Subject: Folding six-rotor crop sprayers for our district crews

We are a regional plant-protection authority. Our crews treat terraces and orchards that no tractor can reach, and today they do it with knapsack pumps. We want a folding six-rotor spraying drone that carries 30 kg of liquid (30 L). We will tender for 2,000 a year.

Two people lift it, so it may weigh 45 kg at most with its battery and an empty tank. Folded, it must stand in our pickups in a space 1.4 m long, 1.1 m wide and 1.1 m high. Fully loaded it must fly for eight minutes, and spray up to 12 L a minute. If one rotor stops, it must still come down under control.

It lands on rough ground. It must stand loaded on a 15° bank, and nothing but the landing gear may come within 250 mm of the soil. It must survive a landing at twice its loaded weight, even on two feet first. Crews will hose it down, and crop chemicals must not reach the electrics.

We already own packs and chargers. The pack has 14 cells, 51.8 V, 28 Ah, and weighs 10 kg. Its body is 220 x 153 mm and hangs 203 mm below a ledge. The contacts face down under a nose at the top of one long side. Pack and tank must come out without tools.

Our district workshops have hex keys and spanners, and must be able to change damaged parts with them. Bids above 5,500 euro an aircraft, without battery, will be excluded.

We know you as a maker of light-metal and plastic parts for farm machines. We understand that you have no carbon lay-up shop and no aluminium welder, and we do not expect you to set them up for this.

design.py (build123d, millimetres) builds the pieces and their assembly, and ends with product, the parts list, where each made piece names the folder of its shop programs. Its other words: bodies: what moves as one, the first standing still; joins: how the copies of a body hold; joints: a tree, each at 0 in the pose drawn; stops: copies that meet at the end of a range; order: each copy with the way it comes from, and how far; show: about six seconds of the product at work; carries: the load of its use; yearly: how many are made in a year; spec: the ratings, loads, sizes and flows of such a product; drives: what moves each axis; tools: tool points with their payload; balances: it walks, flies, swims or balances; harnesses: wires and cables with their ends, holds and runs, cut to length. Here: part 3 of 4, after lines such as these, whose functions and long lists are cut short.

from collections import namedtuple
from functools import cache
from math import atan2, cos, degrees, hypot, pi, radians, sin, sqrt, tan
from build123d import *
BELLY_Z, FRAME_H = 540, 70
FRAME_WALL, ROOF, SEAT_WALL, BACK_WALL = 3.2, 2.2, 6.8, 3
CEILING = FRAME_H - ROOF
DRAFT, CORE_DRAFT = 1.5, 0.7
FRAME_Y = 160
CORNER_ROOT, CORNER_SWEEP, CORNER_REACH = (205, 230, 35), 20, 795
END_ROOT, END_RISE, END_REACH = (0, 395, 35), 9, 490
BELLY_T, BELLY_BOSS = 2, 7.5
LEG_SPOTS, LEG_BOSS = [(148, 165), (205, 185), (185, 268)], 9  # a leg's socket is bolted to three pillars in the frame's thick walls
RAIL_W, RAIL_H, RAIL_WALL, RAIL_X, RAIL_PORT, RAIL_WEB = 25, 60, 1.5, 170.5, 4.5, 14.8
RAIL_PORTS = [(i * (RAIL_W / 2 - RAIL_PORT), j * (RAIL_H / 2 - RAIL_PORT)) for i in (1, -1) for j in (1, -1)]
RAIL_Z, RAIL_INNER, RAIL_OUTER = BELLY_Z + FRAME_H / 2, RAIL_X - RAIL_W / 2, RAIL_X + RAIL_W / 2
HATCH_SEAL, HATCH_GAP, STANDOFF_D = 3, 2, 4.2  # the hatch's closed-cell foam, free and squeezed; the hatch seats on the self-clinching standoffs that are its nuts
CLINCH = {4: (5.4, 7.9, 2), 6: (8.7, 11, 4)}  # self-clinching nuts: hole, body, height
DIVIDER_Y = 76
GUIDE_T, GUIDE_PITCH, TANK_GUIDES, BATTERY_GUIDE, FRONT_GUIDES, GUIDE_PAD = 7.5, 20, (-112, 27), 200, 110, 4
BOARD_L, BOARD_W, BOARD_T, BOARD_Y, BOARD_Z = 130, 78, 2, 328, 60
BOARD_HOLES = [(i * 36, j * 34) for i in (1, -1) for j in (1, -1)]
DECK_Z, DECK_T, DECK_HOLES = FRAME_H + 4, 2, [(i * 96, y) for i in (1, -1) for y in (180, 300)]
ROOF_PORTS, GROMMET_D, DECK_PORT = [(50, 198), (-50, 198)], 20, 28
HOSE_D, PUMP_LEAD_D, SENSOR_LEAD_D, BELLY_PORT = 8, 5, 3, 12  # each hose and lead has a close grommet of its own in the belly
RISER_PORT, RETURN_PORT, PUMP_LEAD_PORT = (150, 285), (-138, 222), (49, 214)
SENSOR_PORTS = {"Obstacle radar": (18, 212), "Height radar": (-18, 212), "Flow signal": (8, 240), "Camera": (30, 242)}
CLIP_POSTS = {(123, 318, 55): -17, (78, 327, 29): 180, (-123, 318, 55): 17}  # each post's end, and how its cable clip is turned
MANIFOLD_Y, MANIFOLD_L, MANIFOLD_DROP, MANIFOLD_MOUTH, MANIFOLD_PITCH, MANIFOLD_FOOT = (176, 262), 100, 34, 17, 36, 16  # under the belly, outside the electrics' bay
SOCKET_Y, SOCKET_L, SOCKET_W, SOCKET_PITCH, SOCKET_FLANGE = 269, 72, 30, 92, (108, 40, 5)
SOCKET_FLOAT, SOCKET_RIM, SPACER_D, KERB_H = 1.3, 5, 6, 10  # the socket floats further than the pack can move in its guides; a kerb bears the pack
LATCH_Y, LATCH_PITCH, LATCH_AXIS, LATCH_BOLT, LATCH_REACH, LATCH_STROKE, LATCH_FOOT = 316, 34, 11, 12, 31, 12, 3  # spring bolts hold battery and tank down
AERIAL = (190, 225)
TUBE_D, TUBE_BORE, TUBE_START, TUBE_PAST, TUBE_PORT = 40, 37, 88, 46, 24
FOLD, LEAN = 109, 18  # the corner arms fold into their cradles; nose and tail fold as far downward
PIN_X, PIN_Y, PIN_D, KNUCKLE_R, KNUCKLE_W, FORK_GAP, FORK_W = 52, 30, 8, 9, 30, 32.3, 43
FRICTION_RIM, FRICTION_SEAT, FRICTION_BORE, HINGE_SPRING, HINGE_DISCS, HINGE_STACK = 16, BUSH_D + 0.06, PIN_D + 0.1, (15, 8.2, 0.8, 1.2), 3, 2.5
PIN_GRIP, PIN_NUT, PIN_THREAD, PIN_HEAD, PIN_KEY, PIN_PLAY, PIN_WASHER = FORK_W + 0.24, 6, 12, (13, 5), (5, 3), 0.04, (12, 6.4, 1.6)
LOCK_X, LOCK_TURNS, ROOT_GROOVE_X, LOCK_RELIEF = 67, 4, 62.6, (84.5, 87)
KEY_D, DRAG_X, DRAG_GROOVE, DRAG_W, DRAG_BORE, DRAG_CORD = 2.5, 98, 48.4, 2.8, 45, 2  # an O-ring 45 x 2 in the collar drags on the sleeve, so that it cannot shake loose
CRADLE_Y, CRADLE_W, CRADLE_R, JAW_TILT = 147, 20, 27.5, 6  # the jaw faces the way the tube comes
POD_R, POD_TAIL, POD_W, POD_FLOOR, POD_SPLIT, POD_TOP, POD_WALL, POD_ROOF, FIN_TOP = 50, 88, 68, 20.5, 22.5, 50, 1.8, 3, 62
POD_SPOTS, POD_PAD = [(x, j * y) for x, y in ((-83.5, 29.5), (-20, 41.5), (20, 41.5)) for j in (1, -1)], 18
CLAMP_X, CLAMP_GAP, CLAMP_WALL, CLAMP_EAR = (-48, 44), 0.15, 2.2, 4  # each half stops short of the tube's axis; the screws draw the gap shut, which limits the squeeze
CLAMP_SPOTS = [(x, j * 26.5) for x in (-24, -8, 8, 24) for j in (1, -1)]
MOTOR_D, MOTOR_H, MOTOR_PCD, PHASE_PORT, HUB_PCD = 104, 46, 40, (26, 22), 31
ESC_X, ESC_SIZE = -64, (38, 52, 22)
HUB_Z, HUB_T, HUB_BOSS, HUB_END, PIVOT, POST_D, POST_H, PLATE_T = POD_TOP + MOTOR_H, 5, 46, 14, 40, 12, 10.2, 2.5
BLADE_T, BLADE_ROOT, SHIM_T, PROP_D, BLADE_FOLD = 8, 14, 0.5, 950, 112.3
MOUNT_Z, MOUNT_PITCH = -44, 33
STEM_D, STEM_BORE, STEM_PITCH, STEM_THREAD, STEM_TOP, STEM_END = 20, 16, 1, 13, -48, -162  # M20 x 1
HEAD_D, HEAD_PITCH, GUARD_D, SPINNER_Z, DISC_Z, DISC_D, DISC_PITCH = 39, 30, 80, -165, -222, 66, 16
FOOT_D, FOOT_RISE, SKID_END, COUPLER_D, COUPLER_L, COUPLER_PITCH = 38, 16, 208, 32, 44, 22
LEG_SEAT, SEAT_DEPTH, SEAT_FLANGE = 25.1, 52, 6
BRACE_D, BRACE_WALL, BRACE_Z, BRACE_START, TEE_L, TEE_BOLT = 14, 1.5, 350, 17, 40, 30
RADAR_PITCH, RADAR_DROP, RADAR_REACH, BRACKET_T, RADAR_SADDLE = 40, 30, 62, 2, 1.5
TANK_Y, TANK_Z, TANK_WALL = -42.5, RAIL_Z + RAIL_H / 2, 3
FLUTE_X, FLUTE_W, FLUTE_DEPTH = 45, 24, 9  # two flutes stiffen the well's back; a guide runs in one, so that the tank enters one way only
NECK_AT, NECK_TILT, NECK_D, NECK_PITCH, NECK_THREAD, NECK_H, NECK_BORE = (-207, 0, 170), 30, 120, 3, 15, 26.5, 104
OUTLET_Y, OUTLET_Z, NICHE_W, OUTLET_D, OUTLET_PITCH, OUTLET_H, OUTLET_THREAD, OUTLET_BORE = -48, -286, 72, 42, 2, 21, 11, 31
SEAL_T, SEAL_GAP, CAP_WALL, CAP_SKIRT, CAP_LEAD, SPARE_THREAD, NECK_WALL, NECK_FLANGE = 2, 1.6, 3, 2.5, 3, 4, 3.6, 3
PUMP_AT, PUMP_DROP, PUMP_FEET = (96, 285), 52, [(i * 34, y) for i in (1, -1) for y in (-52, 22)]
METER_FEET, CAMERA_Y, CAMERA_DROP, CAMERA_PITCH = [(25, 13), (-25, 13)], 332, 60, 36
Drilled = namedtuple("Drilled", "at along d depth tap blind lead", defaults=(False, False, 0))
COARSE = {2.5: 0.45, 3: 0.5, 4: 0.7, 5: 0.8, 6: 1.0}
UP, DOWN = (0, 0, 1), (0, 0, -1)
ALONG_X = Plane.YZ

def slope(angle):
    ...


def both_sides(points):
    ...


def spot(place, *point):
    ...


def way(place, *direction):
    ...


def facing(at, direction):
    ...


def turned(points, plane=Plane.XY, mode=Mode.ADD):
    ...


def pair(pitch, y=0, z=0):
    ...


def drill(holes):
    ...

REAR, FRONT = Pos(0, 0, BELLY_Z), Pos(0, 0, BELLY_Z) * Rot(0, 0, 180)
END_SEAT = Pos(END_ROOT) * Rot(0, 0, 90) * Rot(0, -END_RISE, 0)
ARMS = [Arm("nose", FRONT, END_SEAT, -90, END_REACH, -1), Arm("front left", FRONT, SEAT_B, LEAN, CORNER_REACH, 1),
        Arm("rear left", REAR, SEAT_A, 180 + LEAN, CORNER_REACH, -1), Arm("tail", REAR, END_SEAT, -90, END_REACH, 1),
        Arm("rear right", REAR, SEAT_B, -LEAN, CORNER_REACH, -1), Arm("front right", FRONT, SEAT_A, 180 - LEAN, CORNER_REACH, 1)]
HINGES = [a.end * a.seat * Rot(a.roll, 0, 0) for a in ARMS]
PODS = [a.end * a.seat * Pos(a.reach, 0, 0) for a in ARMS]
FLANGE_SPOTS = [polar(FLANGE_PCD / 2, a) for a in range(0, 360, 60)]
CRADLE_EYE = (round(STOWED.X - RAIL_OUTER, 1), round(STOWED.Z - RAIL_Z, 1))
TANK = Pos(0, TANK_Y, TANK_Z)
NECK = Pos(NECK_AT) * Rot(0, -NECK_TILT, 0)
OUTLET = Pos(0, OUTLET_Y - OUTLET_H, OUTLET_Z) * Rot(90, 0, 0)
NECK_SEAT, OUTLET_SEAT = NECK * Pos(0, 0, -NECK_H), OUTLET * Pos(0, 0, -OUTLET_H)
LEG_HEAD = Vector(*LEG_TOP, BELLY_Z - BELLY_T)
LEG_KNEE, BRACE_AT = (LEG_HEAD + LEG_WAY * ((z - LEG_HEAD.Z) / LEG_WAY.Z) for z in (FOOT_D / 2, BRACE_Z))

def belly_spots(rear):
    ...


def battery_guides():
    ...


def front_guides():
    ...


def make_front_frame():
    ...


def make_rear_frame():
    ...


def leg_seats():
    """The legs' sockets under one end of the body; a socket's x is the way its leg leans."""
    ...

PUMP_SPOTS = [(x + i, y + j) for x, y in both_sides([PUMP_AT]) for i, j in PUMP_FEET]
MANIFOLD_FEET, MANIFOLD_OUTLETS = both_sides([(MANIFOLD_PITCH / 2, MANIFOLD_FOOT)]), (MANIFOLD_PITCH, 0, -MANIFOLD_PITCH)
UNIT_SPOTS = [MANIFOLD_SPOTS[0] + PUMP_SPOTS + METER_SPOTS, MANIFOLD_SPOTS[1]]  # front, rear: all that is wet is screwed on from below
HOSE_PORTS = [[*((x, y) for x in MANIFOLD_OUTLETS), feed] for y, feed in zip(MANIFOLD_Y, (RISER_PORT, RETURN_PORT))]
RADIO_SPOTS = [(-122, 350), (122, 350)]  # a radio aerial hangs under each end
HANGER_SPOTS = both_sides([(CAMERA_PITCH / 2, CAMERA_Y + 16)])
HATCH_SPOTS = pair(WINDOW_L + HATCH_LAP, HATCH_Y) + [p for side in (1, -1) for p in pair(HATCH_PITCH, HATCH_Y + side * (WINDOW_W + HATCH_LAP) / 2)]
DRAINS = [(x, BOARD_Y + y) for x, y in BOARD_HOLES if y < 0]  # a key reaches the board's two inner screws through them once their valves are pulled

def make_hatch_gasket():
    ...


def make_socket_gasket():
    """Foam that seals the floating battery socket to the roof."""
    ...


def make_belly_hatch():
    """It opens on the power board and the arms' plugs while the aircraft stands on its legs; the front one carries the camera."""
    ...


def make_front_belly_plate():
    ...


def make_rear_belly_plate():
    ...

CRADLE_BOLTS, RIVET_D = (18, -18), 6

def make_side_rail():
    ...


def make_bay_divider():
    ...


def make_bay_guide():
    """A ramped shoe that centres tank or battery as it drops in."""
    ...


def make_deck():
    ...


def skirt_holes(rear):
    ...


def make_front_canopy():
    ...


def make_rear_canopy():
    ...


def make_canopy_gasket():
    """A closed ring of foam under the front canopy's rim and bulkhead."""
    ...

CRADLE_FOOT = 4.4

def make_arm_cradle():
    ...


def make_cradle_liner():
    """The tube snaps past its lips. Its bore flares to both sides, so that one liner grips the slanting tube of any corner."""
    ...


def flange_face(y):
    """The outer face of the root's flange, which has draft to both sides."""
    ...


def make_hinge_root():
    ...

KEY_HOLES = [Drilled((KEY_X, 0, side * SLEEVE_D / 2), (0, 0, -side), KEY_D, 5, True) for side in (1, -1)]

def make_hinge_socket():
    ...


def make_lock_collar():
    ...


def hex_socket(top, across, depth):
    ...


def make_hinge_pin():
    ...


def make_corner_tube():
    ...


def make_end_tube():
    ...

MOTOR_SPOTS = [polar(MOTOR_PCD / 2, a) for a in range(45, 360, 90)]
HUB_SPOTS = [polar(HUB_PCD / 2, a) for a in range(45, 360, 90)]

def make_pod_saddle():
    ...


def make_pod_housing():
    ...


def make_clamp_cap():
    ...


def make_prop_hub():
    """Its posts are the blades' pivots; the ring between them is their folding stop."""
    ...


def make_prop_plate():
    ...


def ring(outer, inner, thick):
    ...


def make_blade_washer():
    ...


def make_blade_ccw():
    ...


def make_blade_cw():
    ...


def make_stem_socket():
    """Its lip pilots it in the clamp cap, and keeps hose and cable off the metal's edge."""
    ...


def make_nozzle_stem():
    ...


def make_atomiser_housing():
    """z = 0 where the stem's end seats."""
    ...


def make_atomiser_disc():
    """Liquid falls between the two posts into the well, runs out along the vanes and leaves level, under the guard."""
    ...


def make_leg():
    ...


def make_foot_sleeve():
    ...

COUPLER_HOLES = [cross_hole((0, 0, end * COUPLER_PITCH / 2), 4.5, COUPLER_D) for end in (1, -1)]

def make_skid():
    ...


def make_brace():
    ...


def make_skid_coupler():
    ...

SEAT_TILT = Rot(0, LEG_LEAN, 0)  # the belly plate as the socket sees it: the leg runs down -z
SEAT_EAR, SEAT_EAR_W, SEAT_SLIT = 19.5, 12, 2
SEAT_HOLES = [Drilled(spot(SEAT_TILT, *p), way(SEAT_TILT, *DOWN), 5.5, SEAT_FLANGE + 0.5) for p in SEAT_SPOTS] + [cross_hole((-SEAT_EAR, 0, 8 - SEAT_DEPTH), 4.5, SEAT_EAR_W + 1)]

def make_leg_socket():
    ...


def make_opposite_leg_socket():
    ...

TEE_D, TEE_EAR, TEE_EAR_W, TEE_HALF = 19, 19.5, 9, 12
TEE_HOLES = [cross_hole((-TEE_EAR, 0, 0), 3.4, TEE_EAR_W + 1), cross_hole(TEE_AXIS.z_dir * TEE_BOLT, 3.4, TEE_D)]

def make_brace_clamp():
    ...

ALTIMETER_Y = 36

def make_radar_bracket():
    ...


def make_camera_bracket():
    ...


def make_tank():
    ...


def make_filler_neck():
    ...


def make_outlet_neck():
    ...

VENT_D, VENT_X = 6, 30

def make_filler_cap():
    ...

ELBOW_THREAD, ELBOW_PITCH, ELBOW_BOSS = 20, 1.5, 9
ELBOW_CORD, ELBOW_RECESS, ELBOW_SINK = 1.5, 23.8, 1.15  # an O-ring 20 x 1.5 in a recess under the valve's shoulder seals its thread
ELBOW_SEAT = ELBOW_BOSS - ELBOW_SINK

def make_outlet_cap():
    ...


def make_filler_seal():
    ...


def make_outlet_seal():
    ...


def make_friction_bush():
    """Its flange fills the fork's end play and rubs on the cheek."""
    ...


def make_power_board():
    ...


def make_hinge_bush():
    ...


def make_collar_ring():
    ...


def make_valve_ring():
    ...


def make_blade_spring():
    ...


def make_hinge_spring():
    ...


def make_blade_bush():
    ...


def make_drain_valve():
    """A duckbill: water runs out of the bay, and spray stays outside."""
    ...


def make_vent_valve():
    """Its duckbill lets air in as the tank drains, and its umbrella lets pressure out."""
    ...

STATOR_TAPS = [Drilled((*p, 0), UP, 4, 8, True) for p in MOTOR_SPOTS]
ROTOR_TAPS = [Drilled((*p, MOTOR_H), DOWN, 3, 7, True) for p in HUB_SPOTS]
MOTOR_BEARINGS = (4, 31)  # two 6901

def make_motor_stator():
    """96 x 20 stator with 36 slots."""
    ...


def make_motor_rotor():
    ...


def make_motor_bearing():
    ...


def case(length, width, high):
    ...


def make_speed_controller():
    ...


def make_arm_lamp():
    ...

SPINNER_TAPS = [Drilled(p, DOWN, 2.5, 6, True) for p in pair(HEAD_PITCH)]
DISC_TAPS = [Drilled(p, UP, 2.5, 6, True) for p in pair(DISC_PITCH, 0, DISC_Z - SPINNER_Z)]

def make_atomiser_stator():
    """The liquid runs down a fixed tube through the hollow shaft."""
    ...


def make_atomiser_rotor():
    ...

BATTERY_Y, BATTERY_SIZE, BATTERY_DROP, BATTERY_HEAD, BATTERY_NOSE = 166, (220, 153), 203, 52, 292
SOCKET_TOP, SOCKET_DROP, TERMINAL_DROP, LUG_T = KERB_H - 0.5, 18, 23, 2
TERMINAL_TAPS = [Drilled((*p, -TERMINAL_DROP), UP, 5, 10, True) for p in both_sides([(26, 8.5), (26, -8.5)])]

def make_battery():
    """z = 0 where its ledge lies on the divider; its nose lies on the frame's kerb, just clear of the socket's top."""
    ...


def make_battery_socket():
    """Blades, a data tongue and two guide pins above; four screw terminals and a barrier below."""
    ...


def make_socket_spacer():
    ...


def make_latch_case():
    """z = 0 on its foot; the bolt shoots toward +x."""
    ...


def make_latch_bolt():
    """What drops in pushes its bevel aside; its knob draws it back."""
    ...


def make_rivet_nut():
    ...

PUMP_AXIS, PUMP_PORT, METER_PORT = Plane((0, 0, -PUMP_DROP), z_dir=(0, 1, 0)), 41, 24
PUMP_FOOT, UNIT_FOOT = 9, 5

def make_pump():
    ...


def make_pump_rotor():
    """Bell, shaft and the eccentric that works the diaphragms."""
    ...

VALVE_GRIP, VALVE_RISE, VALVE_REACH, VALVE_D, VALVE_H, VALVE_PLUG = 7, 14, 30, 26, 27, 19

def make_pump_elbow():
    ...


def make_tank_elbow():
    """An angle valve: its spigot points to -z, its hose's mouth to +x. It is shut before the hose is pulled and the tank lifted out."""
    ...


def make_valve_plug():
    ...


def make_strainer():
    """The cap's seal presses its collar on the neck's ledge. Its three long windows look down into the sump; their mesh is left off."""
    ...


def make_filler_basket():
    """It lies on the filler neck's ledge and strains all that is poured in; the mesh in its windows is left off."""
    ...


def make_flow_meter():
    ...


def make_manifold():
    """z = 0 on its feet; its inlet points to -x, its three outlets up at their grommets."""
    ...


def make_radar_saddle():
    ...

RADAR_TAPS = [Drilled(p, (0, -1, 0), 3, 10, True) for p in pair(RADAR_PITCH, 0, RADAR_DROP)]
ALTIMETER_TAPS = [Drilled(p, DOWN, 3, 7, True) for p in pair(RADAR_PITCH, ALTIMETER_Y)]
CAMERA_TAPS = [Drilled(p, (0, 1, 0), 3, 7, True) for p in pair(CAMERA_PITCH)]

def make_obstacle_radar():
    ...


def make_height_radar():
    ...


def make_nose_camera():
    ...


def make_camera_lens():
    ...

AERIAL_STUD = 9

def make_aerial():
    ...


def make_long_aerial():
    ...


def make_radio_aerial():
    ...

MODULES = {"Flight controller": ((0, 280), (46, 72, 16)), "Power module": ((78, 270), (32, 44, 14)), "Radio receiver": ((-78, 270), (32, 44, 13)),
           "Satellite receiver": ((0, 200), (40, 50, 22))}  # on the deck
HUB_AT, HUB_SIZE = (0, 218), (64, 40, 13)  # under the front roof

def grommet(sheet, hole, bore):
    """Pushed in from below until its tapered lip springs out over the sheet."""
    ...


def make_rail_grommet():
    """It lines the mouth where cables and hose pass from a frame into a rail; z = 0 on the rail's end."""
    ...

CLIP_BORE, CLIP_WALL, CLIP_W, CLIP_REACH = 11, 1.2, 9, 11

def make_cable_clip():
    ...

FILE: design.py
def screw(name):
    """ISO 4762 cap screw, ISO 7380 button head or ISO 4026 set screw, by its name."""
    d, length = map(float, name.split(" M")[1].split("x"))
    with BuildPart() as fastener:
        shank = [(d / 2, 0), (d / 2, 0.12 * d - length), (0.38 * d, -length), (0, -length)]
        if name.startswith("ISO4762"):
            r = {2.5: 2.25, 3: 2.75, 4: 3.5, 5: 4.25}[d]
            turned([(0, d), (r - 0.08 * d, d), (r, 0.9 * d), (r, 0), *shank])
            hex_socket(d, {2.5: 2, 3: 2.5, 4: 3, 5: 4}[d], 0.55 * d)
        elif name.startswith("ISO7380"):
            turned([(0, 0.55 * d), (0.42 * d, 0.55 * d), (0.86 * d, 0.22 * d), (0.95 * d, 0.08 * d), (0.95 * d, 0), *shank])
            hex_socket(0.55 * d, {3: 2, 4: 2.5, 5: 3}[d], 0.35 * d)
        else:
            turned([(0, 0), *shank])
            hex_socket(0, d / 2, d / 2)
    return fastener.part


def make_pin_washer():
    return ring(*PIN_WASHER)


def make_hatch_nut():
    return ring(STANDOFF_D, 3, BELLY_T + HATCH_GAP)


def clinch_nut(d):
    hole, body, high = CLINCH[d]
    with BuildPart() as nut:
        turned([(d / 2, -0.9), (hole / 2, -0.9), (hole / 2, 0), (body / 2, 0), (body / 2, high), (d / 2, high)])
    return nut.part


def lock_nut(d):
    """ISO 10511."""
    across, body, high = {3: (5.5, 2.4, 3.9), 4: (7, 3.2, 5), 6: (10, 5.2, 7)}[d]
    with BuildPart() as nut:
        with BuildSketch():
            RegularPolygon(across / 2, 6, major_radius=False)
        extrude(amount=body)
        turned([(0, body), (0.47 * across, body), (0.4 * across, high), (0, high)])
        drill([Drilled((0, 0, 0), UP, d, high)])
    return nut.part


# ---------------------------------------------------------------- where every copy stands
ENDS, FLIP, SIDES = (FRONT, REAR), Rot(0, 180, 0), (1, -1)
UNDER = FRONT * Pos(0, 0, -BELLY_T)
LEG_SEATS = [end * seat for end in ENDS for seat in leg_seats()]
LEG_SOCKETS = [seat * SEAT_TILT.inverse() for seat in LEG_SEATS]


def on_leg(socket, down, toward):
    """A place on a leg's axis, with z up the leg and x as near as can be to the way given."""
    up, toward = way(socket, *UP), Vector(toward)
    return Plane(spot(socket, 0, 0, -down), x_dir=toward - up * toward.dot(up), z_dir=up).location


def along(at, direction, across):
    return Plane(at, x_dir=across.cross(Vector(direction)), z_dir=direction).location


def on(places, *locals_):
    return [place * (p if isinstance(p, Location) else Pos(*p)) for place in places for p in locals_]


def through(holes, grip):
    """The places of screws and of their nuts, at the two ends of cross holes."""
    middles = [(Vector(h.at) + Vector(h.along) * h.depth / 2, Vector(h.along)) for h in holes]
    return [[facing(at + out * side * grip / 2, out * side) for at, out in middles] for side in (-1, 1)]


LEGS = [on_leg(s, 0, (0, -s.position.Y, 0)) for s in LEG_SOCKETS]
TEES = [on_leg(s, (BRACE_AT - LEG_HEAD).length, (-s.position.X, 0, 0)) for s in LEG_SOCKETS]
SKIDS = [along((side * LEG_KNEE.X, 0, LEG_KNEE.Z), (0, 1, 0), way(leg, 0, 1, 0) * -side) for side, leg in zip((-1, 1), LEGS)]
COUPLERS = [SKIDS[k] * Pos(0, 0, end * SKID_END) for k, end in ((0, -1), (1, -1), (1, 1), (0, 1))]
BRACES = [along((0, tee.position.Y, BRACE_Z), (1, 0, 0), way(tee, 0, 1, 0)) for tee in TEES[::2]]
RADAR = Pos(BRACES[0].position) * Pos(0, -BRACE_D / 2 - RADAR_SADDLE - BRACKET_T, -RADAR_DROP)
HATCHES = on(ENDS, (0, 0, -BELLY_T - HATCH_GAP))
HANGER = HATCHES[0] * Pos(0, CAMERA_Y, -BELLY_T) * FLIP
CAMERA = HANGER * Pos(0, BRACKET_T, CAMERA_DROP)
CRADLES = [Plane((side * RAIL_OUTER, up * CRADLE_Y, RAIL_Z), (side, 0, 0), (0, -side * up, 0)).location for side, up in ((1, 1), (1, -1), (-1, -1), (-1, 1))]
GUIDES = [Pos(side * RAIL_INNER, y, RAIL_Z) * Rot(0, -90 * side, 0) for side in SIDES for y in TANK_GUIDES] + on([REAR], *battery_guides()) + on([FRONT], *front_guides())
GUIDES.append(Plane((FLUTE_X, DIVIDER_Y - RAIL_W / 2, RAIL_Z), UP, (0, -1, 0)).location)
LATCHES = [Plane((side * RAIL_X, TANK_Y, RAIL_Z - RAIL_H / 2), (-side, 0, 0), DOWN).location for side in SIDES] + [REAR * Pos(0, LATCH_Y, FRAME_H + KERB_H) * Rot(0, 0, -90)]
LATCH_FEET = [(0, side * LATCH_PITCH / 2) for side in SIDES]
BOARDS = on(ENDS, Pos(0, BOARD_Y, BOARD_Z) * FLIP)
MANIFOLDS = [end * Pos(0, y, -BELLY_T) for end, y in zip(ENDS, MANIFOLD_Y)]
PUMPS, METER = on([UNDER], *both_sides([PUMP_AT])), UNDER * Pos(0, PUMP_AT[1])
CLIPS = on(ENDS, *(Pos(at) * Rot(0, 0, turn) for at, turn in CLIP_POSTS.items()))
POWER_SOCKET, VALVE = REAR * Pos(0, SOCKET_Y, FRAME_H), TANK * OUTLET * Pos(0, 0, ELBOW_BOSS) * Rot(0, 0, 90)
MOTORS, HUBS, SPINNERS = on(PODS, (0, 0, POD_TOP)), on(PODS, Pos(0, 0, HUB_Z) * Rot(0, 0, 90)), on(PODS, (0, 0, SPINNER_Z))
PIVOTS = on(HUBS, *(Rot(0, 0, a) * Pos(PIVOT, 0, HUB_T + SHIM_T + BLADE_T / 2) for a in (0, 180)))
PINS = on(HINGES, (PIN_X, PIN_Y))
END_PINS, CORNER_PINS = ([pin for pin, a in zip(PINS, ARMS) if a.reach == reach] for reach in (END_REACH, CORNER_REACH))
BUSH_SEATS = Pos(0, 0, KNUCKLE_W / 2), FLIP * Pos(0, 0, KNUCKLE_W / 2)
COUPLER_BOLTS, SEAT_BOLTS = through(COUPLER_HOLES, COUPLER_D - 0.2), through(SEAT_HOLES[3:], SEAT_EAR_W + 0.04)
EAR_BOLTS, BRACE_BOLTS = through(TEE_HOLES[:1], TEE_EAR_W), through(TEE_HOLES[1:], TEE_D)

AT = {
    "Front frame": [FRONT], "Rear frame": [REAR], "Front belly plate": [FRONT], "Rear belly plate": [REAR], "Front canopy": [FRONT], "Rear canopy": [REAR],
    "Canopy gasket": on([FRONT], (0, 0, FRAME_H)), "Deck": on([FRONT], (0, 0, DECK_Z)), "Power board": BOARDS,
    "Belly hatch": HATCHES, "Hatch gasket": HATCHES, "Hatch nut": on(ENDS, *(facing(p, DOWN) for p in HATCH_SPOTS)), "Drain valve": on(ENDS, *((*p, -BELLY_T) for p in DRAINS)),
    "Unit nut": [end * Pos(*p) for end, spots in zip(ENDS, UNIT_SPOTS) for p in spots], "Aerial nut": [end * Pos(*p) for end, p in zip(ENDS, RADIO_SPOTS)],
    "Radio aerial": [end * facing((*p, -BELLY_T), DOWN) for end, p in zip(ENDS, RADIO_SPOTS)],
    "Latch case": LATCHES, "Latch bolt": [latch * Pos(0, 0, LATCH_AXIS) * Rot(turn, 0, 0) for latch, turn in zip(LATCHES, (180, 180, 0))], "Rivet nut": on(LATCHES[:2], *LATCH_FEET),
    "Side rail": [Pos(RAIL_X, 0, RAIL_Z), Pos(-RAIL_X, 0, RAIL_Z) * FLIP], "Bay divider": [Pos(0, DIVIDER_Y, RAIL_Z) * Rot(0, 0, 90)], "Bay guide": GUIDES,
    "Arm cradle": CRADLES, "Cradle liner": on(CRADLES, Pos(CRADLE_EYE) * Rot(0, 0, JAW_TILT)),
    "Hinge root": HINGES, "Hinge socket": HINGES, "Lock collar": HINGES, "Collar ring": on(HINGES, ALONG_X.offset(DRAG_X).location),
    "Hinge pin": [pin * Pos(0, 0, PIN_GRIP / 2 + HINGE_STACK * (a.seat is END_SEAT)) for pin, a in zip(PINS, ARMS)],
    "Hinge bush": on(CORNER_PINS, *BUSH_SEATS), "Friction bush": on(END_PINS, *BUSH_SEATS), "Hinge spring": on(END_PINS, *((0, 0, PIN_GRIP / 2 + k * HINGE_SPRING[2]) for k in range(HINGE_DISCS))),
    "Pin washer": on(PINS, FLIP * Pos(0, 0, PIN_GRIP / 2)), "Pin nut": on(PINS, FLIP * Pos(0, 0, PIN_GRIP / 2 + PIN_WASHER[2])),
    "Corner tube": [a.end * a.seat for a in ARMS if a.reach == CORNER_REACH], "End tube": [a.end * a.seat for a in ARMS if a.reach == END_REACH],
    "Pod saddle": PODS, "Pod housing": PODS, "Clamp cap": PODS, "Arm lamp": on(PODS, (TUBE_PAST, 0, 0)),
    "Speed controller": on(PODS, Pos(ESC_X, 0, POD_TOP - POD_ROOF) * FLIP),
    "Motor stator": MOTORS, "Motor rotor": MOTORS, "Motor bearing": on(MOTORS, *((0, 0, z) for z in MOTOR_BEARINGS)),
    "Prop hub": HUBS, "Prop plate": on(HUBS, (0, 0, HUB_T + POST_H)), "Blade washer": on(PIVOTS, (0, 0, -BLADE_T / 2 - SHIM_T), (0, 0, BLADE_T / 2)),
    "Blade spring": on(PIVOTS, (0, 0, BLADE_T / 2 + SHIM_T)), "Blade bush": on(PIVOTS, (0, 0, -BLADE_T / 2)),
    "Blade CCW": [p for k, p in enumerate(PIVOTS) if ARMS[k // 2].spin > 0], "Blade CW": [p for k, p in enumerate(PIVOTS) if ARMS[k // 2].spin < 0],
    "Stem socket": on(PODS, (0, 0, MOUNT_Z)), "Nozzle stem": on(PODS, (0, 0, STEM_END)), "Atomiser housing": on(PODS, (0, 0, STEM_END)),
    "Atomiser stator": SPINNERS, "Atomiser rotor": SPINNERS, "Atomiser disc": on(PODS, (0, 0, DISC_Z)),
    "Leg socket": LEG_SOCKETS[::2], "Opposite leg socket": LEG_SOCKETS[1::2], "Leg": LEGS, "Foot sleeve": LEGS, "Skid": SKIDS, "Skid coupler": COUPLERS, "Brace": BRACES, "Brace clamp": TEES,
    "Radar bracket": [RADAR], "Obstacle radar": [RADAR], "Height radar": [RADAR], "Camera bracket": [HANGER], "Nose camera": [CAMERA],
    "Camera lens": on([CAMERA], *(facing((x, 24, 0), (0, 1, 0)) for x in (-34, 0, 34))),
    "Radar saddle": on([RADAR], *(Plane(p, (1, 0, 0), (0, 1, 0)).location for p in pair(RADAR_PITCH, BRACKET_T, RADAR_DROP))),
    "Tank": [TANK], "Filler neck": [TANK * NECK], "Outlet neck": [TANK * OUTLET],
    "Filler cap": [TANK * NECK], "Vent valve": on([TANK * NECK], (VENT_X, 0, SEAL_GAP + CAP_WALL)), "Filler seal": on([TANK * NECK], (0, 0, SEAL_GAP - SEAL_T)),
    "Outlet cap": [TANK * OUTLET], "Outlet seal": on([TANK * OUTLET], (0, 0, SEAL_GAP - SEAL_T)), "Strainer": on([TANK * OUTLET_SEAT], (0, 0, NECK_FLANGE)),
    "Tank elbow": [VALVE], "Valve plug": [VALVE], "Valve ring": on([VALVE], (0, 0, -ELBOW_SINK / 2)), "Filler basket": on([TANK * NECK_SEAT], (0, 0, NECK_FLANGE)),
    "Pump": PUMPS, "Pump rotor": PUMPS, "Flow meter": [METER], "Manifold": MANIFOLDS,
    "Pump elbow": [pump * Plane((side * PUMP_PORT, 0, -PUMP_DROP), mouth, (side, 0, 0)).location for pump, side, mouth in zip(PUMPS, SIDES, (UP, (0, -1, 0)))],
    "Battery": [Pos(0, BATTERY_Y, TANK_Z)], "Battery socket": [POWER_SOCKET], "Socket gasket": [POWER_SOCKET], "Socket spacer": on([POWER_SOCKET], *pair(SOCKET_PITCH)),
    **{name: on([FRONT], at) for name, at in zip(("Long aerial", "Aerial"), both_sides([(*AERIAL, FRAME_H)]))},
    **{name: on([FRONT], (*at, DECK_Z + DECK_T)) for name, (at, _) in MODULES.items()}, "Signal hub": [FRONT * Pos(*HUB_AT, CEILING) * FLIP],
    "Cable clip": CLIPS, "Roof grommet": on([FRONT], *((*p, CEILING) for p in ROOF_PORTS)),
    "Belly grommet": [end * Pos(*p, -BELLY_T) for end, ports in zip(ENDS, HOSE_PORTS) for p in ports],
    "Pump grommet": on([UNDER], *both_sides([PUMP_LEAD_PORT])), "Sensor grommet": on([UNDER], *SENSOR_PORTS.values()),
    "Rail grommet": on(ENDS, *(Plane(at, (1, 0, 0), (0, 1, 0)).location for at in pair(2 * RAIL_X, FRAME_Y, FRAME_H / 2))),
    "Cradle nut": on(CRADLES, *(facing((CRADLE_FOOT, y, 0), (1, 0, 0)) for y in CRADLE_BOLTS)),
    "Coupler nut": on(COUPLERS, *COUPLER_BOLTS[1]), "Leg nut": on(LEG_SOCKETS, *SEAT_BOLTS[1]), "Brace nut": on(TEES, *EAR_BOLTS[1], *BRACE_BOLTS[1]),
}

SCREWS = {
    "Rail screw": ("ISO4762 M5x16", on(ENDS, *(facing((side * RAIL_X + x, FRAME_Y + SEAT_WALL + (FRAME_H / 2 + z + 4) * slope(CORE_DRAFT), FRAME_H / 2 + z), (0, 1, 0))
                                               for side in SIDES for x, z in RAIL_PORTS))),
    "Divider screw": ("ISO4762 M5x35", [facing((side * RAIL_OUTER, DIVIDER_Y + y, RAIL_Z + z), (side, 0, 0)) for side in SIDES for y, z in RAIL_PORTS]),
    "Guide screw": ("ISO7380 M3x6", on(GUIDES, *pair(GUIDE_PITCH, 0, 2.5))),
    "Cradle screw": ("ISO4762 M4x35", on(CRADLES, *(facing((-RAIL_W, y, 0), (-1, 0, 0)) for y in CRADLE_BOLTS))),
    "Root screw": ("ISO4762 M4x12", on(HINGES, *(facing((flange_face(y) + 0.02, y, z), (1, 0, 0)) for y, z in FLANGE_SPOTS))),
    "Tube screw": ("ISO4026 M2.5x4", on(HINGES, *(facing(Vector(h.at) + Vector(h.along) * 0.1, -Vector(h.along)) for h in KEY_HOLES))),
    "Clamp screw": ("ISO4762 M3x12", on(PODS, *(facing((*p, -CLAMP_GAP - CLAMP_EAR), DOWN) for p in CLAMP_SPOTS))),
    "Pod screw": ("ISO7380 M3x10", on(PODS, *(facing((*p, POD_PAD), DOWN) for p in POD_SPOTS))),
    "Motor screw": ("ISO7380 M4x10", on(PODS, *(facing((*p, POD_TOP - POD_ROOF), DOWN) for p in MOTOR_SPOTS))),
    "Hub screw": ("ISO4762 M3x10", on(MOTORS, *((*p, MOTOR_H + HUB_T) for p in HUB_SPOTS))),
    "Blade screw": ("ISO7380 M5x12", on(HUBS, *pair(2 * PIVOT, 0, HUB_T + POST_H + PLATE_T))),
    "Stem screw": ("ISO4762 M3x8", on(PODS, *(facing(p, DOWN) for p in pair(MOUNT_PITCH, 0, STEM_TOP)))),
    "Atomiser screw": ("ISO4762 M2.5x8", on(PODS, *pair(HEAD_PITCH, 0, STEM_END))),
    "Disc screw": ("ISO4762 M2.5x12", on(PODS, *(facing(p, DOWN) for p in pair(DISC_PITCH, 0, DISC_Z - 7)))),
    "Board screw": ("ISO7380 M3x6", on(BOARDS, *((*p, BOARD_T) for p in BOARD_HOLES))),
    "Clip screw": ("ISO7380 M3x8", on(CLIPS, facing((0, 0, -2 * CLIP_WALL), DOWN))),
    "Manifold screw": ("ISO4762 M4x10", on(MANIFOLDS, *(facing((*p, -UNIT_FOOT), DOWN) for p in MANIFOLD_FEET))),
    "Meter screw": ("ISO4762 M4x10", on([METER], *(facing((*p, -UNIT_FOOT), DOWN) for p in METER_FEET))),
    "Latch screw": ("ISO4762 M4x10", on(LATCHES, *((*p, LATCH_FOOT) for p in LATCH_FEET))),
    "Terminal screw": ("ISO7380 M5x10", on([POWER_SOCKET], *(facing(Vector(h.at) - Vector(0, 0, LUG_T), DOWN) for h in TERMINAL_TAPS))),
    "Socket screw": ("ISO7380 M4x12", on([POWER_SOCKET], *pair(SOCKET_PITCH, 0, SOCKET_RIM + 1))),
    "Deck screw": ("ISO7380 M3x8", on([FRONT], *((*p, DECK_Z + DECK_T) for p in DECK_HOLES))),
    "Canopy screw": ("ISO7380 M3x6", [end * facing(h.at, -h.along) for end in ENDS for h in skirt_holes(end is REAR)]),
    "Belly screw": ("ISO7380 M4x10", [end * facing((*p, -BELLY_T), DOWN) for end in ENDS for p in belly_spots(end is REAR)]),
    "Seat screw": ("ISO4762 M5x20", on(ENDS, *(facing((*p, -BELLY_T - SEAT_FLANGE), DOWN) for p in both_sides(LEG_SPOTS)))),
    "Leg screw": ("ISO4762 M4x20", on(LEG_SOCKETS, *SEAT_BOLTS[0])),
    "Coupler screw": ("ISO7380 M4x40", on(COUPLERS, *COUPLER_BOLTS[0])),
    "Pinch screw": ("ISO4762 M3x14", on(TEES, *EAR_BOLTS[0])),
    "Brace screw": ("ISO4762 M3x25", on(TEES, *BRACE_BOLTS[0])),
    "Radar screw": ("ISO4762 M3x25", on([RADAR], *(facing(p, (0, 1, 0)) for p in pair(RADAR_PITCH, BRACKET_T + RADAR_SADDLE + BRACE_D, RADAR_DROP)))),
    "Sensor screw": ("ISO7380 M3x8", on([RADAR], *pair(RADAR_PITCH, ALTIMETER_Y, BRACKET_T)) + on([CAMERA], *(facing(p, (0, -1, 0)) for p in pair(CAMERA_PITCH, -BRACKET_T)))),
    "Pump screw": ("ISO7380 M4x16", on([UNDER], *(facing((*p, -PUMP_FOOT), DOWN) for p in PUMP_SPOTS))),
    "Hanger screw": ("ISO7380 M4x10", on(HATCHES, *HANGER_SPOTS)),  # in the rear hatch they only shut the holes
    "Hatch screw": ("ISO7380 M3x8", on(HATCHES, *(facing((x, y, -BELLY_T), DOWN) for x, y, _ in HATCH_SPOTS))),
}
AT |= {name: places for name, (_, places) in SCREWS.items()} | {"Hanger nut": [hatch * facing((*p, -BELLY_T - t), DOWN) for hatch, t in zip(HATCHES, (BRACKET_T, 0)) for p in HANGER_SPOTS]}
NUTS = {"Pin nut": PIN_NUT, "Cradle nut": 4, "Coupler nut": 4, "Leg nut": 4, "Hanger nut": 4, "Brace nut": 3}


def copies(name, piece):
    return [place * piece for place in AT[name]]


def screws(name):
    return copies(name, screw(SCREWS[name][0]))


if __name__ == "__main__":
    assembly = Compound(children=[
        *copies("Front frame", make_front_frame()),  # Front frame
        *copies("Rear frame", make_rear_frame()),  # Rear frame
        *copies("Front belly plate", make_front_belly_plate()),  # Front belly plate
        *copies("Rear belly plate", make_rear_belly_plate()),  # Rear belly plate
        *copies("Front canopy", make_front_canopy()),  # Front canopy
        *copies("Rear canopy", make_rear_canopy()),  # Rear canopy
        *copies("Canopy gasket", make_canopy_gasket()),  # Canopy gasket
        *copies("Deck", make_deck()),  # Deck
        *copies("Power board", make_power_board()),  # Power board
        *copies("Belly hatch", make_belly_hatch()),  # Belly hatch
        *copies("Hatch nut", make_hatch_nut()),  # Hatch nut
        *copies("Hatch gasket", make_hatch_gasket()),  # Hatch gasket
        *copies("Drain valve", make_drain_valve()),  # Drain valve
        *copies("Unit nut", clinch_nut(4)),  # Unit nut
        *copies("Aerial nut", clinch_nut(6)),  # Aerial nut
        *copies("Side rail", make_side_rail()),  # Side rail
        *copies("Bay divider", make_bay_divider()),  # Bay divider
        *copies("Bay guide", make_bay_guide()),  # Bay guide
        *copies("Latch case", make_latch_case()),  # Latch case
        *copies("Latch bolt", make_latch_bolt()),  # Latch bolt
        *copies("Rivet nut", make_rivet_nut()),  # Rivet nut
        *copies("Arm cradle", make_arm_cradle()),  # Arm cradle
        *copies("Cradle liner", make_cradle_liner()),  # Cradle liner
        *copies("Hinge root", make_hinge_root()),  # Hinge root
        *copies("Hinge socket", make_hinge_socket()),  # Hinge socket
        *copies("Lock collar", make_lock_collar()),  # Lock collar
        *copies("Collar ring", make_collar_ring()),  # Collar ring
        *copies("Hinge pin", make_hinge_pin()),  # Hinge pin
        *copies("Hinge bush", make_hinge_bush()),  # Hinge bush
        *copies("Friction bush", make_friction_bush()),  # Friction bush
        *copies("Hinge spring", make_hinge_spring()),  # Hinge spring
        *copies("Pin washer", make_pin_washer()),  # Pin washer
        *copies("Pin nut", lock_nut(NUTS["Pin nut"])),  # Pin nut
        *copies("Corner tube", make_corner_tube()),  # Corner tube
        *copies("End tube", make_end_tube()),  # End tube
        *copies("Pod saddle", make_pod_saddle()),  # Pod saddle
        *copies("Pod housing", make_pod_housing()),  # Pod housing
        *copies("Clamp cap", make_clamp_cap()),  # Clamp cap
        *copies("Arm lamp", make_arm_lamp()),  # Arm lamp
        *copies("Speed controller", make_speed_controller()),  # Speed controller
        *copies("Motor stator", make_motor_stator()),  # Motor stator
        *copies("Motor rotor", make_motor_rotor()),  # Motor rotor
        *copies("Motor bearing", make_motor_bearing()),  # Motor bearing
        *copies("Prop hub", make_prop_hub()),  # Prop hub
        *copies("Prop plate", make_prop_plate()),  # Prop plate
        *copies("Blade washer", make_blade_washer()),  # Blade washer
        *copies("Blade spring", make_blade_spring()),  # Blade spring
        *copies("Blade bush", make_blade_bush()),  # Blade bush
        *copies("Blade CCW", make_blade_ccw()),  # Blade CCW
        *copies("Blade CW", make_blade_cw()),  # Blade CW
        *copies("Stem socket", make_stem_socket()),  # Stem socket
        *copies("Nozzle stem", make_nozzle_stem()),  # Nozzle stem
        *copies("Atomiser housing", make_atomiser_housing()),  # Atomiser housing
        *copies("Atomiser stator", make_atomiser_stator()),  # Atomiser stator
        *copies("Atomiser rotor", make_atomiser_rotor()),  # Atomiser rotor
        *copies("Atomiser disc", make_atomiser_disc()),  # Atomiser disc
        *copies("Leg socket", make_leg_socket()),  # Leg socket
        *copies("Opposite leg socket", make_opposite_leg_socket()),  # Opposite leg socket
        *copies("Leg", make_leg()),  # Leg
        *copies("Foot sleeve", make_foot_sleeve()),  # Foot sleeve
        *copies("Skid", make_skid()),  # Skid
        *copies("Skid coupler", make_skid_coupler()),  # Skid coupler
        *copies("Brace", make_brace()),  # Brace
        *copies("Brace clamp", make_brace_clamp()),  # Brace clamp
        *copies("Radar bracket", make_radar_bracket()),  # Radar bracket
        *copies("Radar saddle", make_radar_saddle()),  # Radar saddle
        *copies("Obstacle radar", make_obstacle_radar()),  # Obstacle radar
        *copies("Height radar", make_height_radar()),  # Height radar
        *copies("Camera bracket", make_camera_bracket()),  # Camera bracket
        *copies("Nose camera", make_nose_camera()),  # Nose camera
        *copies("Camera lens", make_camera_lens()),  # Camera lens
        *copies("Tank", make_tank()),  # Tank
        *copies("Filler neck", make_filler_neck()),  # Filler neck
        *copies("Outlet neck", make_outlet_neck()),  # Outlet neck
        *copies("Filler cap", make_filler_cap()),  # Filler cap
        *copies("Vent valve", make_vent_valve()),  # Vent valve
        *copies("Filler seal", make_filler_seal()),  # Filler seal
        *copies("Outlet cap", make_outlet_cap()),  # Outlet cap
        *copies("Outlet seal", make_outlet_seal()),  # Outlet seal
        *copies("Strainer", make_strainer()),  # Strainer
        *copies("Tank elbow", make_tank_elbow()),  # Tank elbow
        *copies("Valve plug", make_valve_plug()),  # Valve plug
        *copies("Valve ring", make_valve_ring()),  # Valve ring
        *copies("Filler basket", make_filler_basket()),  # Filler basket
        *copies("Pump", make_pump()),  # Pump
        *copies("Pump rotor", make_pump_rotor()),  # Pump rotor
        *copies("Flow meter", make_flow_meter()),  # Flow meter
        *copies("Manifold", make_manifold()),  # Manifold
        *copies("Pump elbow", make_pump_elbow()),  # Pump elbow
        *copies("Battery", make_battery()),  # Battery
        *copies("Battery socket", make_battery_socket()),  # Battery socket
        *copies("Socket gasket", make_socket_gasket()),  # Socket gasket
        *copies("Socket spacer", make_socket_spacer()),  # Socket spacer
        *copies("Aerial", make_aerial()),  # Aerial
        *copies("Long aerial", make_long_aerial()),  # Long aerial
        *copies("Radio aerial", make_radio_aerial()),  # Radio aerial
        *copies("Flight controller", case(*MODULES["Flight controller"][1])),  # Flight controller
        *copies("Power module", case(*MODULES["Power module"][1])),  # Power module
        *copies("Radio receiver", case(*MODULES["Radio receiver"][1])),  # Radio receiver
        *copies("Satellite receiver", case(*MODULES["Satellite receiver"][1])),  # Satellite receiver
        *copies("Signal hub", case(*HUB_SIZE)),  # Signal hub
        *copies("Cable clip", make_cable_clip()),  # Cable clip
        *copies("Roof grommet", grommet(ROOF, GROMMET_D, GROMMET_D - 6)),  # Roof grommet
        *copies("Belly grommet", grommet(BELLY_T, BELLY_PORT, HOSE_D)),  # Belly grommet
        *copies("Pump grommet", grommet(BELLY_T, BELLY_PORT, PUMP_LEAD_D)),  # Pump grommet
        *copies("Sensor grommet", grommet(BELLY_T, BELLY_PORT, SENSOR_LEAD_D)),  # Sensor grommet
        *copies("Rail grommet", make_rail_grommet()),  # Rail grommet
        *copies("Cradle nut", lock_nut(NUTS["Cradle nut"])),  # Cradle nut
        *copies("Coupler nut", lock_nut(NUTS["Coupler nut"])),  # Coupler nut
        *copies("Leg nut", lock_nut(NUTS["Leg nut"])),  # Leg nut
        *copies("Brace nut", lock_nut(NUTS["Brace nut"])),  # Brace nut
        *screws("Rail screw"),  # Rail screw
        *screws("Divider screw"),  # Divider screw
        *screws("Guide screw"),  # Guide screw
        *screws("Cradle screw"),  # Cradle screw
        *screws("Root screw"),  # Root screw
        *screws("Tube screw"),  # Tube screw
        *screws("Clamp screw"),  # Clamp screw
        *screws("Pod screw"),  # Pod screw
        *screws("Motor screw"),  # Motor screw
        *screws("Hub screw"),  # Hub screw
        *screws("Blade screw"),  # Blade screw
        *screws("Stem screw"),  # Stem screw
        *screws("Atomiser screw"),  # Atomiser screw
        *screws("Disc screw"),  # Disc screw
        *screws("Board screw"),  # Board screw
        *screws("Clip screw"),  # Clip screw
        *screws("Manifold screw"),  # Manifold screw
        *screws("Meter screw"),  # Meter screw
        *screws("Latch screw"),  # Latch screw
        *screws("Terminal screw"),  # Terminal screw
        *screws("Socket screw"),  # Socket screw
        *screws("Deck screw"),  # Deck screw
        *screws("Canopy screw"),  # Canopy screw
        *screws("Belly screw"),  # Belly screw
        *screws("Seat screw"),  # Seat screw
        *screws("Leg screw"),  # Leg screw
        *screws("Coupler screw"),  # Coupler screw
        *screws("Pinch screw"),  # Pinch screw
        *screws("Brace screw"),  # Brace screw
        *screws("Radar screw"),  # Radar screw
        *screws("Sensor screw"),  # Sensor screw
        *screws("Pump screw"),  # Pump screw
        *screws("Hanger screw"),  # Hanger screw
        *screws("Hatch screw"),  # Hatch screw
        *copies("Hanger nut", lock_nut(NUTS["Hanger nut"])),  # Hanger nut
    ])


# ---------------------------------------------------------------- pieces
def every(name):
    return [f"{name}-{k + 1}" for k in range(len(AT[name]))]


def share(name, k, among=6):
    """The copies of a piece that belong to arm k, or to one of so many legs or ends."""
    count = len(AT[name]) // among
    return every(name)[k * count:(k + 1) * count]


def of_arm(k, *names):
    return [copy for name in names for copy in share(name, k)]


def place_of(copy):
    name, number = copy.rsplit("-", 1)
    return AT[name][int(number) - 1]


def thread(male, d, pitch, start, end):
    return {"male": male, "d": d, "pitch": pitch, "from": start, "to": end}


def tapped(holes):
    return [thread(False, h.d, COARSE[h.d], h.at, Vector(h.at) + Vector(h.along) * h.depth) for h in holes if h.tap]


TUBES = ["End tube-1", "Corner tube-1", "Corner tube-2", "End tube-2", "Corner tube-3", "Corner tube-4"]
SEAT_COPIES = [f"{name}-{n}" for n in (1, 2) for name in ("Leg socket", "Opposite leg socket")]
BUSH_COPIES = [share("Friction bush", k // 3, 2) if a.seat is END_SEAT else share("Hinge bush", k - 1 - k // 3, 4) for k, a in enumerate(ARMS)]
UNIT_NUTS = [every("Unit nut")[:len(UNIT_SPOTS[0])], every("Unit nut")[len(UNIT_SPOTS[0]):]]
BLADE_COPIES = [share("Blade CCW" if a.spin > 0 else "Blade CW", k // 2, 3) for k, a in enumerate(ARMS)]
ANODISED, MILKY = "#242424 anodised", ("HDPE", "#d9d9d9 plastic")
CAST, NYLON, EXTRUDED = ("aluminium A380", "#262626 paint"), ("PA6-GF30", "#222222 plastic"), ("aluminium 6063-T6", ANODISED)
SHEET, PLATE, RED, BLACK = ("aluminium 5052-H32", ANODISED), ("aluminium 6061-T6", ANODISED), ("ASA", "#ee1016 plastic"), "#222222 plastic"
MADE = {
    "Front frame": CAST, "Rear frame": CAST, "Hinge root": CAST, "Hinge socket": CAST, "Pod saddle": CAST, "Pod housing": CAST, "Clamp cap": CAST, "Leg socket": CAST,
    "Opposite leg socket": CAST, "Friction bush": ("phenolic laminate", "#5a3a22 plastic"),
    "Front canopy": RED, "Rear canopy": RED, "Front belly plate": PLATE, "Rear belly plate": PLATE, "Belly hatch": PLATE,
    "Radar bracket": SHEET, "Camera bracket": SHEET, "Prop plate": SHEET,
    "Side rail": EXTRUDED, "Bay divider": EXTRUDED, "Leg": EXTRUDED, "Skid": EXTRUDED, "Brace": EXTRUDED, "Nozzle stem": EXTRUDED,
    "Bay guide": NYLON, "Arm cradle": NYLON, "Lock collar": NYLON, "Stem socket": NYLON, "Atomiser housing": NYLON, "Skid coupler": NYLON, "Brace clamp": NYLON,
    "Atomiser disc": ("acetal (POM)", BLACK), "Blade washer": ("PET", "white plastic"),
    "Hinge pin": ("stainless steel 304", "stainless steel"), "Prop hub": ("aluminium 7075-T6", ANODISED),
    "Deck": ("phenolic laminate", BLACK),
    "Tank": MILKY, "Filler neck": MILKY, "Outlet neck": MILKY, "Filler cap": ("PP", BLACK), "Outlet cap": ("PP", "#b5b5b5 plastic"),
    "Filler seal": ("rubber EPDM", "black rubber"), "Outlet seal": ("rubber EPDM", "black rubber"), "Cradle liner": ("rubber EPDM", "black rubber"),
    "Canopy gasket": ("foam", "black rubber"), "Socket gasket": ("foam", "black rubber"), "Hatch gasket": ("foam", "black rubber"), "Power board": ("FR4", "green"),
}
STEM_L = STEM_TOP - STEM_END
THREADS = {
    "Hinge pin": [thread(True, PIN_NUT, COARSE[PIN_NUT], (0, 0, -PIN_GRIP - 1), (0, 0, -PIN_GRIP - PIN_THREAD))],
    "Nozzle stem": [thread(True, STEM_D, STEM_PITCH, (0, 0, a), (0, 0, b)) for a, b in ((0, STEM_THREAD + 2), (STEM_L, STEM_L - STEM_THREAD - 2))],
    "Stem socket": [thread(False, STEM_D, STEM_PITCH, (0, 0, STEM_TOP - MOUNT_Z - STEM_THREAD), (0, 0, STEM_TOP - MOUNT_Z))],
    "Atomiser housing": [thread(False, STEM_D, STEM_PITCH, (0, 0, STEM_THREAD), (0, 0, 0))],
    "Filler neck": [thread(True, NECK_D, NECK_PITCH, (0, 0, -2 * NECK_PITCH), (0, 0, -NECK_THREAD - SPARE_THREAD))],
    "Outlet neck": [thread(True, OUTLET_D, OUTLET_PITCH, (0, 0, -2 * OUTLET_PITCH), (0, 0, -OUTLET_THREAD - SPARE_THREAD))],
    "Filler cap": [thread(False, NECK_D, NECK_PITCH, (0, 0, -NECK_THREAD), (0, 0, SEAL_GAP - 1.5 * NECK_PITCH))],
    "Outlet cap": [thread(False, OUTLET_D, OUTLET_PITCH, (0, 0, -OUTLET_THREAD), (0, 0, SEAL_GAP - 1.5 * OUTLET_PITCH)), thread(False, ELBOW_THREAD, ELBOW_PITCH, (0, 0, ELBOW_SEAT), (0, 0, SEAL_GAP))],
    "Tank elbow": [thread(True, ELBOW_THREAD, ELBOW_PITCH, (0, 0, 0), (0, 0, -VALVE_GRIP))], "Rivet nut": [thread(False, 4, COARSE[4], (0, 0, 0), (0, 0, -8))],
    **{name: [thread(True, 6, COARSE[6], (0, 0, 0), (0, 0, -AERIAL_STUD))] for name in ("Aerial", "Long aerial", "Radio aerial")},
    "Motor stator": tapped(STATOR_TAPS), "Motor rotor": tapped(ROTOR_TAPS), "Atomiser stator": tapped(SPINNER_TAPS), "Atomiser rotor": tapped(DISC_TAPS),
    "Battery socket": tapped(TERMINAL_TAPS),
    "Obstacle radar": tapped(RADAR_TAPS), "Height radar": tapped(ALTIMETER_TAPS), "Nose camera": tapped(CAMERA_TAPS),
}
MOTOR, SPINNER = "brushless outrunner motor 9620, 100 rpm/V, 14S, IPX7", "hollow-shaft brushless atomiser motor 14S 60 W, sealed"
PUMP, CAMERA_UNIT, CARBON = "diaphragm pump with brushless motor and controller, 44-60.9 V 100 W, 8 L/min, M8 socket", "camera with two LED lamps 12 V 8 W", "#4a4a4a plastic"
LATCH, COCK = "spring slam latch, 12 mm bevelled bolt, 12 mm stroke, with hold-open catch", "quarter-turn angle valve M20 x 1.5 with hose tail and union nut for a 19 x 13 hose"
BOUGHT = {  # what it is sold as, material, finish, grams
    "Corner tube": ("carbon fibre tube 40 x 37 x 753, cut and drilled", "carbon fibre", CARBON, 209), "End tube": ("carbon fibre tube 40 x 37 x 448, cut and drilled", "carbon fibre", CARBON, 124),
    "Motor stator": (MOTOR, "aluminium", "#262626 paint", 620), "Motor rotor": (MOTOR, "steel", "#262626 paint", 390), "Motor bearing": (MOTOR, "steel", "steel", 11),
    "Speed controller": ("potted FOC speed controller 14S 120 A, with serial telemetry, XT90 inlet, a 3 A atomiser channel and a 12 V lamp output", "aluminium", BLACK, 110),
    "Blade CCW": ("folding propeller blade 37 x 12 inch, anticlockwise", "carbon fibre", "#565656 plastic", 105),
    "Blade CW": ("folding propeller blade 37 x 12 inch, clockwise", "carbon fibre", "#565656 plastic", 105),
    "Arm lamp": ("LED position lamp 12 V 1 W for 40 mm tube", "PC", "clear", 22),
    "Atomiser stator": (SPINNER, "stainless steel", BLACK, 45), "Atomiser rotor": (SPINNER, "stainless steel", BLACK, 30),
    "Foot sleeve": ("EPDM foam rubber sleeve 24.4 x 38 x 150", "foam", "black rubber", 30),
    "Battery": ("plug-in lithium polymer battery 14S 51.8 V 28 Ah in a hard case, with protection board, fuse, switch, thermistor and CAN fuel gauge", "PC", "#3a3a3a plastic", 10000),
    "Battery socket": ("anti-spark floating blade battery socket 60 V 300 A, 600 A for 10 s, with data contacts and M5 terminals", "PA6", BLACK, 170),
    "Socket spacer": ("flanged spacer 6 x 4.2 x 5, flange 13", "stainless steel", "stainless steel", 1.5),
    "Latch case": (LATCH, "PA6", BLACK, 13), "Latch bolt": (LATCH, "aluminium", ANODISED, 13), "Rivet nut": ("countersunk knurled rivet nut M4 for a 6 mm hole", "aluminium", "aluminium", 0.5),
    "Pump": (PUMP, "PA6", BLACK, 330), "Pump rotor": (PUMP, "steel", "steel", 110), "Flow meter": ("two-channel flow meter 5 V with empty-pipe signal, hose tail and union nut for 19 x 13, two 12 mm outlets", "acetal", BLACK, 75),
    "Manifold": ("push-in manifold with anti-drip valves, 4 x 8 mm", "acetal", BLACK, 32), "Pump elbow": ("push-in stem elbow 8 mm", "acetal", BLACK, 7),
    "Tank elbow": (COCK, "PP", "#b5b5b5 plastic", 14), "Valve plug": (COCK, "acetal", BLACK, 8),
    "Strainer": ("suction strainer 25 x 90 mm, 50 mesh", "PP", "white plastic", 9), "Filler basket": ("filler basket strainer 97 x 70 mm, 50 mesh", "PP", "white plastic", 22),
    "Radar saddle": ("nylon saddle washer M3 for 14 mm tube", "PA6", BLACK, 0.3), "Drain valve": ("duckbill drain valve for a 6 mm hole", "rubber", "black rubber", 0.3),
    "Obstacle radar": ("obstacle radar 24 GHz 12 V 2 W, CAN", "PC", BLACK, 130), "Height radar": ("height radar 24 GHz 12 V 2 W, CAN", "PC", BLACK, 85),
    "Nose camera": (CAMERA_UNIT, "aluminium", BLACK, 80), "Camera lens": (CAMERA_UNIT, "glass", "#e8e8e8 plastic", 2),
    "Aerial": ("helical satellite aerial with M6 stud and U.FL lead", "ASA", BLACK, 22), "Long aerial": ("raised helical satellite aerial with M6 stud and U.FL lead", "ASA", BLACK, 30),
    "Radio aerial": ("2.4 GHz stub aerial with M6 stud and U.FL lead", "ASA", BLACK, 8), "Flight controller": ("flight controller with IMU and barometer 5 V 3 W", "aluminium", BLACK, 87),
    "Power module": ("power module 14S to 5 V and 12 V, 40 W", "aluminium", BLACK, 41), "Radio receiver": ("two-aerial radio and video link 2.4 GHz 12 V 3 W", "ABS", BLACK, 30),
    "Satellite receiver": ("two-aerial RTK receiver with compass 5 V 2 W", "aluminium", BLACK, 60), "Signal hub": ("CAN hub 12 V", "ABS", BLACK, 40),
    "Hinge bush": ("flanged plain bush 8 x 10 x 9.5, PTFE on stainless steel", "stainless steel", "stainless steel", 3),
    "Blade bush": ("plain bush 12 x 14 x 8, PTFE on stainless steel", "stainless steel", "stainless steel", 2),
    "Hinge spring": ("disc spring 15 x 8.2 x 0.8, 1.2 high", "stainless steel", "stainless steel", 0.8),
    "Blade spring": ("disc spring DIN 2093 C 25 x 12.2 x 0.7", "stainless steel", "stainless steel", 2),
    "Vent valve": ("two-way vent and pressure relief valve for a 6 mm hole, 0.02 bar", "rubber", "black rubber", 1),
    "Cable clip": ("nylon P-clip 11 mm", "PA6", BLACK, 1), "Rail grommet": ("oblong flanged rubber grommet 21 x 28", "rubber", "black rubber", 2),
    "Roof grommet": ("rubber grommet 20 x 14, groove 2.2", "rubber", "black rubber", 2),
    **{f"{name} grommet": (f"rubber sealing grommet {BELLY_PORT} x {d}, groove 2", "rubber", "black rubber", 1) for name, d in (("Belly", HOSE_D), ("Pump", PUMP_LEAD_D), ("Sensor", SENSOR_LEAD_D))},
}
PIECES = {name: {"folder": name.lower().replace(" ", "_"), "material": material, "finish": finish} for name, (material, finish) in MADE.items()}
PIECES |= {name: dict(zip(("bought", "material", "finish", "grams"), row)) for name, row in BOUGHT.items()}
STANDARD = {name: size for name, (size, _) in SCREWS.items()} | {name: f"ISO10511 M{d}" for name, d in NUTS.items()}
STANDARD |= {"Pin washer": f"ISO7089 M{PIN_NUT}", "Hatch nut": f"STANDOFF M3x{BELLY_T + HATCH_GAP}", "Unit nut": "CLINCH M4", "Aerial nut": "CLINCH M6"}
PIECES |= {name: {"bought": size, "material": "stainless steel 304", "finish": "stainless steel"} for name, size in STANDARD.items()}
PIECES["Collar ring"] = {"bought": f"ORING {DRAG_BORE}x{DRAG_CORD}", "material": "rubber", "finish": "black rubber"}
PIECES["Valve ring"] = {"bought": f"ORING {ELBOW_THREAD}x{ELBOW_CORD}", "material": "rubber", "finish": "black rubber"}
PIECES["Blade spring"]["flexible"] = PIECES["Hinge spring"]["flexible"] = True
for name, threads in THREADS.items():
    PIECES[name]["threads"] = threads

# ---------------------------------------------------------------- bodies, joins, joints and drives
UNLOCKED = 360 * LOCK_TURNS
BODIES, JOINTS, STOPS, DRIVES = {"frame": ["Front frame-1"]}, [], [], []
JOINS = [["Tank-1", rail, "rests"] for rail in every("Side rail")]  # two latches hold it down; with them drawn, its valve shut and its hose pulled it lifts out
JOINS += [["Filler neck-1", "Tank-1", "weld"], ["Outlet neck-1", "Tank-1", "weld"], ["Canopy gasket-1", "Front frame-1", "glue"]]
JOINS += [["Socket gasket-1", "Rear frame-1", "glue"], ["Filler basket-1", "Filler neck-1", "rests"]]
JOINS += [[nut, rail, "crimp"] for e, rail in enumerate(every("Side rail")) for nut in share("Rivet nut", e, 2)]
PLATE_NUTS = [[*share("Hatch nut", e, 2), *UNIT_NUTS[e], f"Aerial nut-{e + 1}"] for e in (0, 1)]
PLATE_RUBBERS = [share("Belly grommet", e, 2) + share("Drain valve", e, 2) + more for e, more in enumerate((every("Pump grommet") + every("Sensor grommet"), []))]
for e, end in enumerate(("Front", "Rear")):
    JOINS += [[copy, f"{end} belly plate-1", how] for parts, how in ((PLATE_NUTS, "press"), (PLATE_RUBBERS, "snap")) for copy in parts[e]]
    JOINS += [[f"{end} belly plate-1", f"{end} frame-1", "glue"], [f"Hatch gasket-{e + 1}", f"Belly hatch-{e + 1}", "glue"]]  # a bead of sealant beds the plate on the rim
JOINS += [[liner, cradle, "glue"] for liner, cradle in zip(every("Cradle liner"), every("Arm cradle"))]
JOINS += [[f"{name}-1", "Deck-1", "glue"] for name in MODULES] + [["Signal hub-1", "Front frame-1", "glue"]]  # double-sided damping tape
JOINS += [[g, "Front frame-1", "snap"] for g in every("Roof grommet")]
JOINS += [[g, f"{end} frame-1", "press"] for e, end in enumerate(("Front", "Rear")) for g in share("Rail grommet", e, 2)]
JOINS += [[fitting, pump, "press"] for fitting, pump in zip(every("Pump elbow"), every("Pump"))]  # a push-in collet and O-ring hold each stem
JOINS += [[f"{name}-{n}", f"Leg-{n}", how] for n in range(1, 5) for name, how in (("Brace clamp", "clamp"), ("Foot sleeve", "press"))]
JOINS += [[socket, leg, "clamp"] for socket, leg in zip(SEAT_COPIES, every("Leg"))]


def joint(name, kind, base, copies_, place, axis=UP, **more):
    BODIES[name] = copies_
    JOINTS.append({"name": name, "type": kind, "on": base, "moves": name, "at": place.position, "axis": way(place, *axis), **more})


def ready_to_fold(arm):
    """Collar off and blades laid along the arm; a rear arm's blades point a little outboard, to pass under the front hinge."""
    aside = {"rear left": -12, "rear right": 12}.get(arm, 0)
    return {f"{arm} collar": UNLOCKED, f"{arm} blade A": aside + 90, f"{arm} blade B": aside - 90}


def folds_after(arm):
    """A front arm folds over the rear arm of its side."""
    rear = arm.replace("front", "rear")
    return ready_to_fold(arm) | (ready_to_fold(rear) | {f"{rear} arm": FOLD} if rear != arm else {})
